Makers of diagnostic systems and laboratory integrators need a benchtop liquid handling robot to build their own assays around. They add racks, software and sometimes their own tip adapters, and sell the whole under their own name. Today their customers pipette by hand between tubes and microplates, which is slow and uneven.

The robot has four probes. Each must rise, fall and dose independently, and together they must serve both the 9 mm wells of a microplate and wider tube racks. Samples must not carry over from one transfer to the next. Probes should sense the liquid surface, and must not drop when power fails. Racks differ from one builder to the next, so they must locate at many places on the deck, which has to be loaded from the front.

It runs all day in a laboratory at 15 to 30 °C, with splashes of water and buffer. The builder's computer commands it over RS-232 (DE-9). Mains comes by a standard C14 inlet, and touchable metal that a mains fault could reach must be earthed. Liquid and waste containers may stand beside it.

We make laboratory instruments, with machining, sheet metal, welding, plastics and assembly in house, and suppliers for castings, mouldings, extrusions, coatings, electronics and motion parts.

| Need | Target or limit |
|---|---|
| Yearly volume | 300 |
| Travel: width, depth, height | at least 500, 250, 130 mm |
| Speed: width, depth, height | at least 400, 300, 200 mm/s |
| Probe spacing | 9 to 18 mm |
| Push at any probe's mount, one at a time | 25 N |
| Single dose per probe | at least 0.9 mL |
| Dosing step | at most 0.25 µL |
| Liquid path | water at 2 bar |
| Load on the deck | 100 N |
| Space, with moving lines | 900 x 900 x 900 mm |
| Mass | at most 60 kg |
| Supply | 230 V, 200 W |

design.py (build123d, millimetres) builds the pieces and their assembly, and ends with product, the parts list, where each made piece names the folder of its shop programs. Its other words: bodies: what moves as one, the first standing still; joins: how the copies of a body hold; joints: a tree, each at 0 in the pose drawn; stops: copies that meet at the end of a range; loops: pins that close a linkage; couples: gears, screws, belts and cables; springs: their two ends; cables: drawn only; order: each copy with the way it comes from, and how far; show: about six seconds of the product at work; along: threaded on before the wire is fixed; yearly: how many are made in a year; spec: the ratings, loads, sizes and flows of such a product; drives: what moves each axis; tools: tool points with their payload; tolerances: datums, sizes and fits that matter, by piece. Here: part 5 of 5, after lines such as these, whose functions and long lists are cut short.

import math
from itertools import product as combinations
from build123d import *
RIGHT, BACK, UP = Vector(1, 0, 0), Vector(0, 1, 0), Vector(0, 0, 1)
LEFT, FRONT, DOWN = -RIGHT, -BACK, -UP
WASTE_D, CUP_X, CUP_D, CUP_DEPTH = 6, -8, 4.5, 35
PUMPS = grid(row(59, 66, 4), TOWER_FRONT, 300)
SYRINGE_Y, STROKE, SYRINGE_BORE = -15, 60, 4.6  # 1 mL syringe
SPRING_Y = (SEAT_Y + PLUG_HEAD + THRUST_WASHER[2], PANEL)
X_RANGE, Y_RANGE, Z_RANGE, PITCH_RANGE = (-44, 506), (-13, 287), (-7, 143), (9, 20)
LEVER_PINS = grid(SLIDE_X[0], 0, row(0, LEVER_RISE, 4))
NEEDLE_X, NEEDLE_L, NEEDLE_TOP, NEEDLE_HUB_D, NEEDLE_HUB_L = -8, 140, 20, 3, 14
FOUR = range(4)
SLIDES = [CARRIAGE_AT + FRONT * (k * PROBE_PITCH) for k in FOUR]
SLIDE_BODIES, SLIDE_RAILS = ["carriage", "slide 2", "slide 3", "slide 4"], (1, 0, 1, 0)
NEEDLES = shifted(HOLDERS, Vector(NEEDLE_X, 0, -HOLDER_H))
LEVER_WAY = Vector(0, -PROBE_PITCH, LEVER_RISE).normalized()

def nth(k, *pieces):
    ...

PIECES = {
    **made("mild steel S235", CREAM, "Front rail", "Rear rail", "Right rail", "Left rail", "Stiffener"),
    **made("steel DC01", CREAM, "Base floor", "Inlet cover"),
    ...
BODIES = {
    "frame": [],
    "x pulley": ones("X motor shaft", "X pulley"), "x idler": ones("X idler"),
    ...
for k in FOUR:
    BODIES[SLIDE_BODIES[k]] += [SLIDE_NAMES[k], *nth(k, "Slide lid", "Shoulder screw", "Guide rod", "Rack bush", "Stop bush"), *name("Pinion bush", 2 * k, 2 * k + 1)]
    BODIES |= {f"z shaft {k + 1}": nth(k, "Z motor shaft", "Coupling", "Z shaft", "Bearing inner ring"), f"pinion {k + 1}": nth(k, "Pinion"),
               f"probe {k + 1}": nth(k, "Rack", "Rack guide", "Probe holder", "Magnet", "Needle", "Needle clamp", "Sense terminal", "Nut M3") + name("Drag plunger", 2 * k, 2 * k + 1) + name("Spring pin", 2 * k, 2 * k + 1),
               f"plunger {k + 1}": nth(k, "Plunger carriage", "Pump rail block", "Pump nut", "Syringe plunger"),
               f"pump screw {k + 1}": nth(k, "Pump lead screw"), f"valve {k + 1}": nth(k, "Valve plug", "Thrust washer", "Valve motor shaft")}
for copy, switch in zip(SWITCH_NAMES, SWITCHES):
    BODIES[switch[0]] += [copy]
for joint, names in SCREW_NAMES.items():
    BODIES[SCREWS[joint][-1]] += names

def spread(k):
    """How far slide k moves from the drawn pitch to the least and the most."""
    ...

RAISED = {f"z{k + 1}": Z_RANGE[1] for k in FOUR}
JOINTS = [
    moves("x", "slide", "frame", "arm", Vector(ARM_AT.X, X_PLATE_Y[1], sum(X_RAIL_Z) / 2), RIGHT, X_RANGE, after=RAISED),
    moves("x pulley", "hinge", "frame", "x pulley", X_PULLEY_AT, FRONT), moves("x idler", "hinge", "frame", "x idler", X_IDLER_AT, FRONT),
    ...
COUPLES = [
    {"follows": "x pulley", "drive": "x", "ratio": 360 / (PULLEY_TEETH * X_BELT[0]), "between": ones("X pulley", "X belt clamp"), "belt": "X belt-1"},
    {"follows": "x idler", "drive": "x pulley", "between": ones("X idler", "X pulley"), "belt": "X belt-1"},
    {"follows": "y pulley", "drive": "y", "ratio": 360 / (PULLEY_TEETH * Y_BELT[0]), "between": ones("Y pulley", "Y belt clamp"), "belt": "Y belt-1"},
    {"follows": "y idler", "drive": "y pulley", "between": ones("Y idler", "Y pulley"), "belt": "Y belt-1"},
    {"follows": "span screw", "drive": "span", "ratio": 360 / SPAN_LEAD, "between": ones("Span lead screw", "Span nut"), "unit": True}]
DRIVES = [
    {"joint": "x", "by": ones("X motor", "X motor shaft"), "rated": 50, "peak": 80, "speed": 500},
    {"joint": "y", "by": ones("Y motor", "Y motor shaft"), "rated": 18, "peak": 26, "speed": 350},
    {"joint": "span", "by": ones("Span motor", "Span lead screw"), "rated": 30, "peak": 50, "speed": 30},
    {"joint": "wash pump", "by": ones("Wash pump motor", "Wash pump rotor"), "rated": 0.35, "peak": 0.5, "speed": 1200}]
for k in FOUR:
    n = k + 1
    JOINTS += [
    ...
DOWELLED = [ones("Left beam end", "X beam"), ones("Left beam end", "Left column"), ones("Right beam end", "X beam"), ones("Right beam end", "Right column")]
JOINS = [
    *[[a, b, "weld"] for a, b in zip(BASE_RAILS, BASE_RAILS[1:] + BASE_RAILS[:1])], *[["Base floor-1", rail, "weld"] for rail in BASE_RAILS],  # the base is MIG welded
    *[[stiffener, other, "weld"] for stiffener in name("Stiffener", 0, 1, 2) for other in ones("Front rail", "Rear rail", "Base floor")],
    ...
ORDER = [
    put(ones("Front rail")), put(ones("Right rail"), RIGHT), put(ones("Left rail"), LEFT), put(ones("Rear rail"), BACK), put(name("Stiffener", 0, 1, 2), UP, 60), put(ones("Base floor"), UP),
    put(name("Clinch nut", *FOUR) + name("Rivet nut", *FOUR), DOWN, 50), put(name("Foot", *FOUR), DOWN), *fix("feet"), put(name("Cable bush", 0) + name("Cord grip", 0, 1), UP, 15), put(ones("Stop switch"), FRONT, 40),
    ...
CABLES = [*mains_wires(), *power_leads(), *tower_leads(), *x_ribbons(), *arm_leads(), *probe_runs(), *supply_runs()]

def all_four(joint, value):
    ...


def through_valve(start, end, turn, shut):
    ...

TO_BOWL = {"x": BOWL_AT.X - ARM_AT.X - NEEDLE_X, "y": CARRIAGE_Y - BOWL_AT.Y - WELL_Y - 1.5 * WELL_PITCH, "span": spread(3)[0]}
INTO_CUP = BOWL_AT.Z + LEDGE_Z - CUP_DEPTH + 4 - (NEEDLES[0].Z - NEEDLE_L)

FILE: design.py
product = {
    "name": "Benchtop liquid handling robot", "yearly": 300, "pieces": PIECES, "bodies": BODIES, "joins": JOINS, "joints": JOINTS, "couples": COUPLES, "drives": DRIVES,
    "loops": [{"between": ["span lever", SLIDE_BODIES[k]], "type": "slot", "at": list(SLIDES[k] + LEVER_PINS[k] + LEFT * 1.7), "axis": list(RIGHT), "along": list(LEVER_WAY)} for k in (1, 2, 3)],
    "stops": [{"joint": f"z{k + 1}", "at": Z_RANGE[0], "between": nth(k, "Rack guide", "Stop bush")} for k in FOUR],
    "springs": [{"copy": f"Valve spring-{k + 1}", "from": [f"valve {k + 1}", list(PUMPS[k] + BACK * SPRING_Y[0])], "to": ["frame", list(PUMPS[k] + BACK * SPRING_Y[1])]} for k in FOUR],
    "tools": [{"on": f"Needle-{k + 1}", "at": list(NEEDLES[k] + DOWN * NEEDLE_L), "payload_kg": 0.01} for k in FOUR],
    "tolerances": {"together": [[copy[:-2] for copy in pair] for pair in DOWELLED] + [["Spine", "X carriage"]]},
    "cables": CABLES, "order": ORDER,
    "show": [
        {"move": {**RAISED, "y": 265, "span": spread(3)[1]}, "seconds": 0.8},
        {"move": {"x": 430}, "seconds": 0.8},
        {"move": all_four("z", 5), "seconds": 0.5},
        {"move": all_four("p", STROKE), "seconds": 0.5},
        {"move": {**RAISED, "x": 110}, "seconds": 0.7},
        {"move": {"y": TO_BOWL["y"], "span": TO_BOWL["span"]}, "seconds": 0.6},
        {"move": {"x": TO_BOWL["x"]}, "seconds": 0.2},
        {"move": all_four("z", INTO_CUP + 15), "seconds": 0.3},
        {"move": all_four("p", 0), "seconds": 0.5},
        {"move": all_four("z", INTO_CUP + CUP_DEPTH + 10), "seconds": 0.2},
        {"move": {"x": TO_BOWL["x"] + CUP_X}, "seconds": 0.1},
        {"move": {**all_four("z", INTO_CUP), **all_four("v", 90)}, "seconds": 0.3},
        {"move": {"wash pump": 720}, "seconds": 0.6},
        {"move": all_four("v", -90), "seconds": 0.5},
        {"move": all_four("p", STROKE / 2), "seconds": 0.4}],
    "spec": {"grams": 45000, "volts": 230, "watts": 200,
             "flows": [through_valve(UP, LEFT, 90, 0), through_valve(DOWN, LEFT, 0, -90), through_valve(RIGHT, DOWN, -90, 0)],
             "loads": [{"on": "Probe holder-4", "newtons": 25, "way": list(UP)}, {"on": "Deck-1", "newtons": 100, "way": list(DOWN)}]},
}
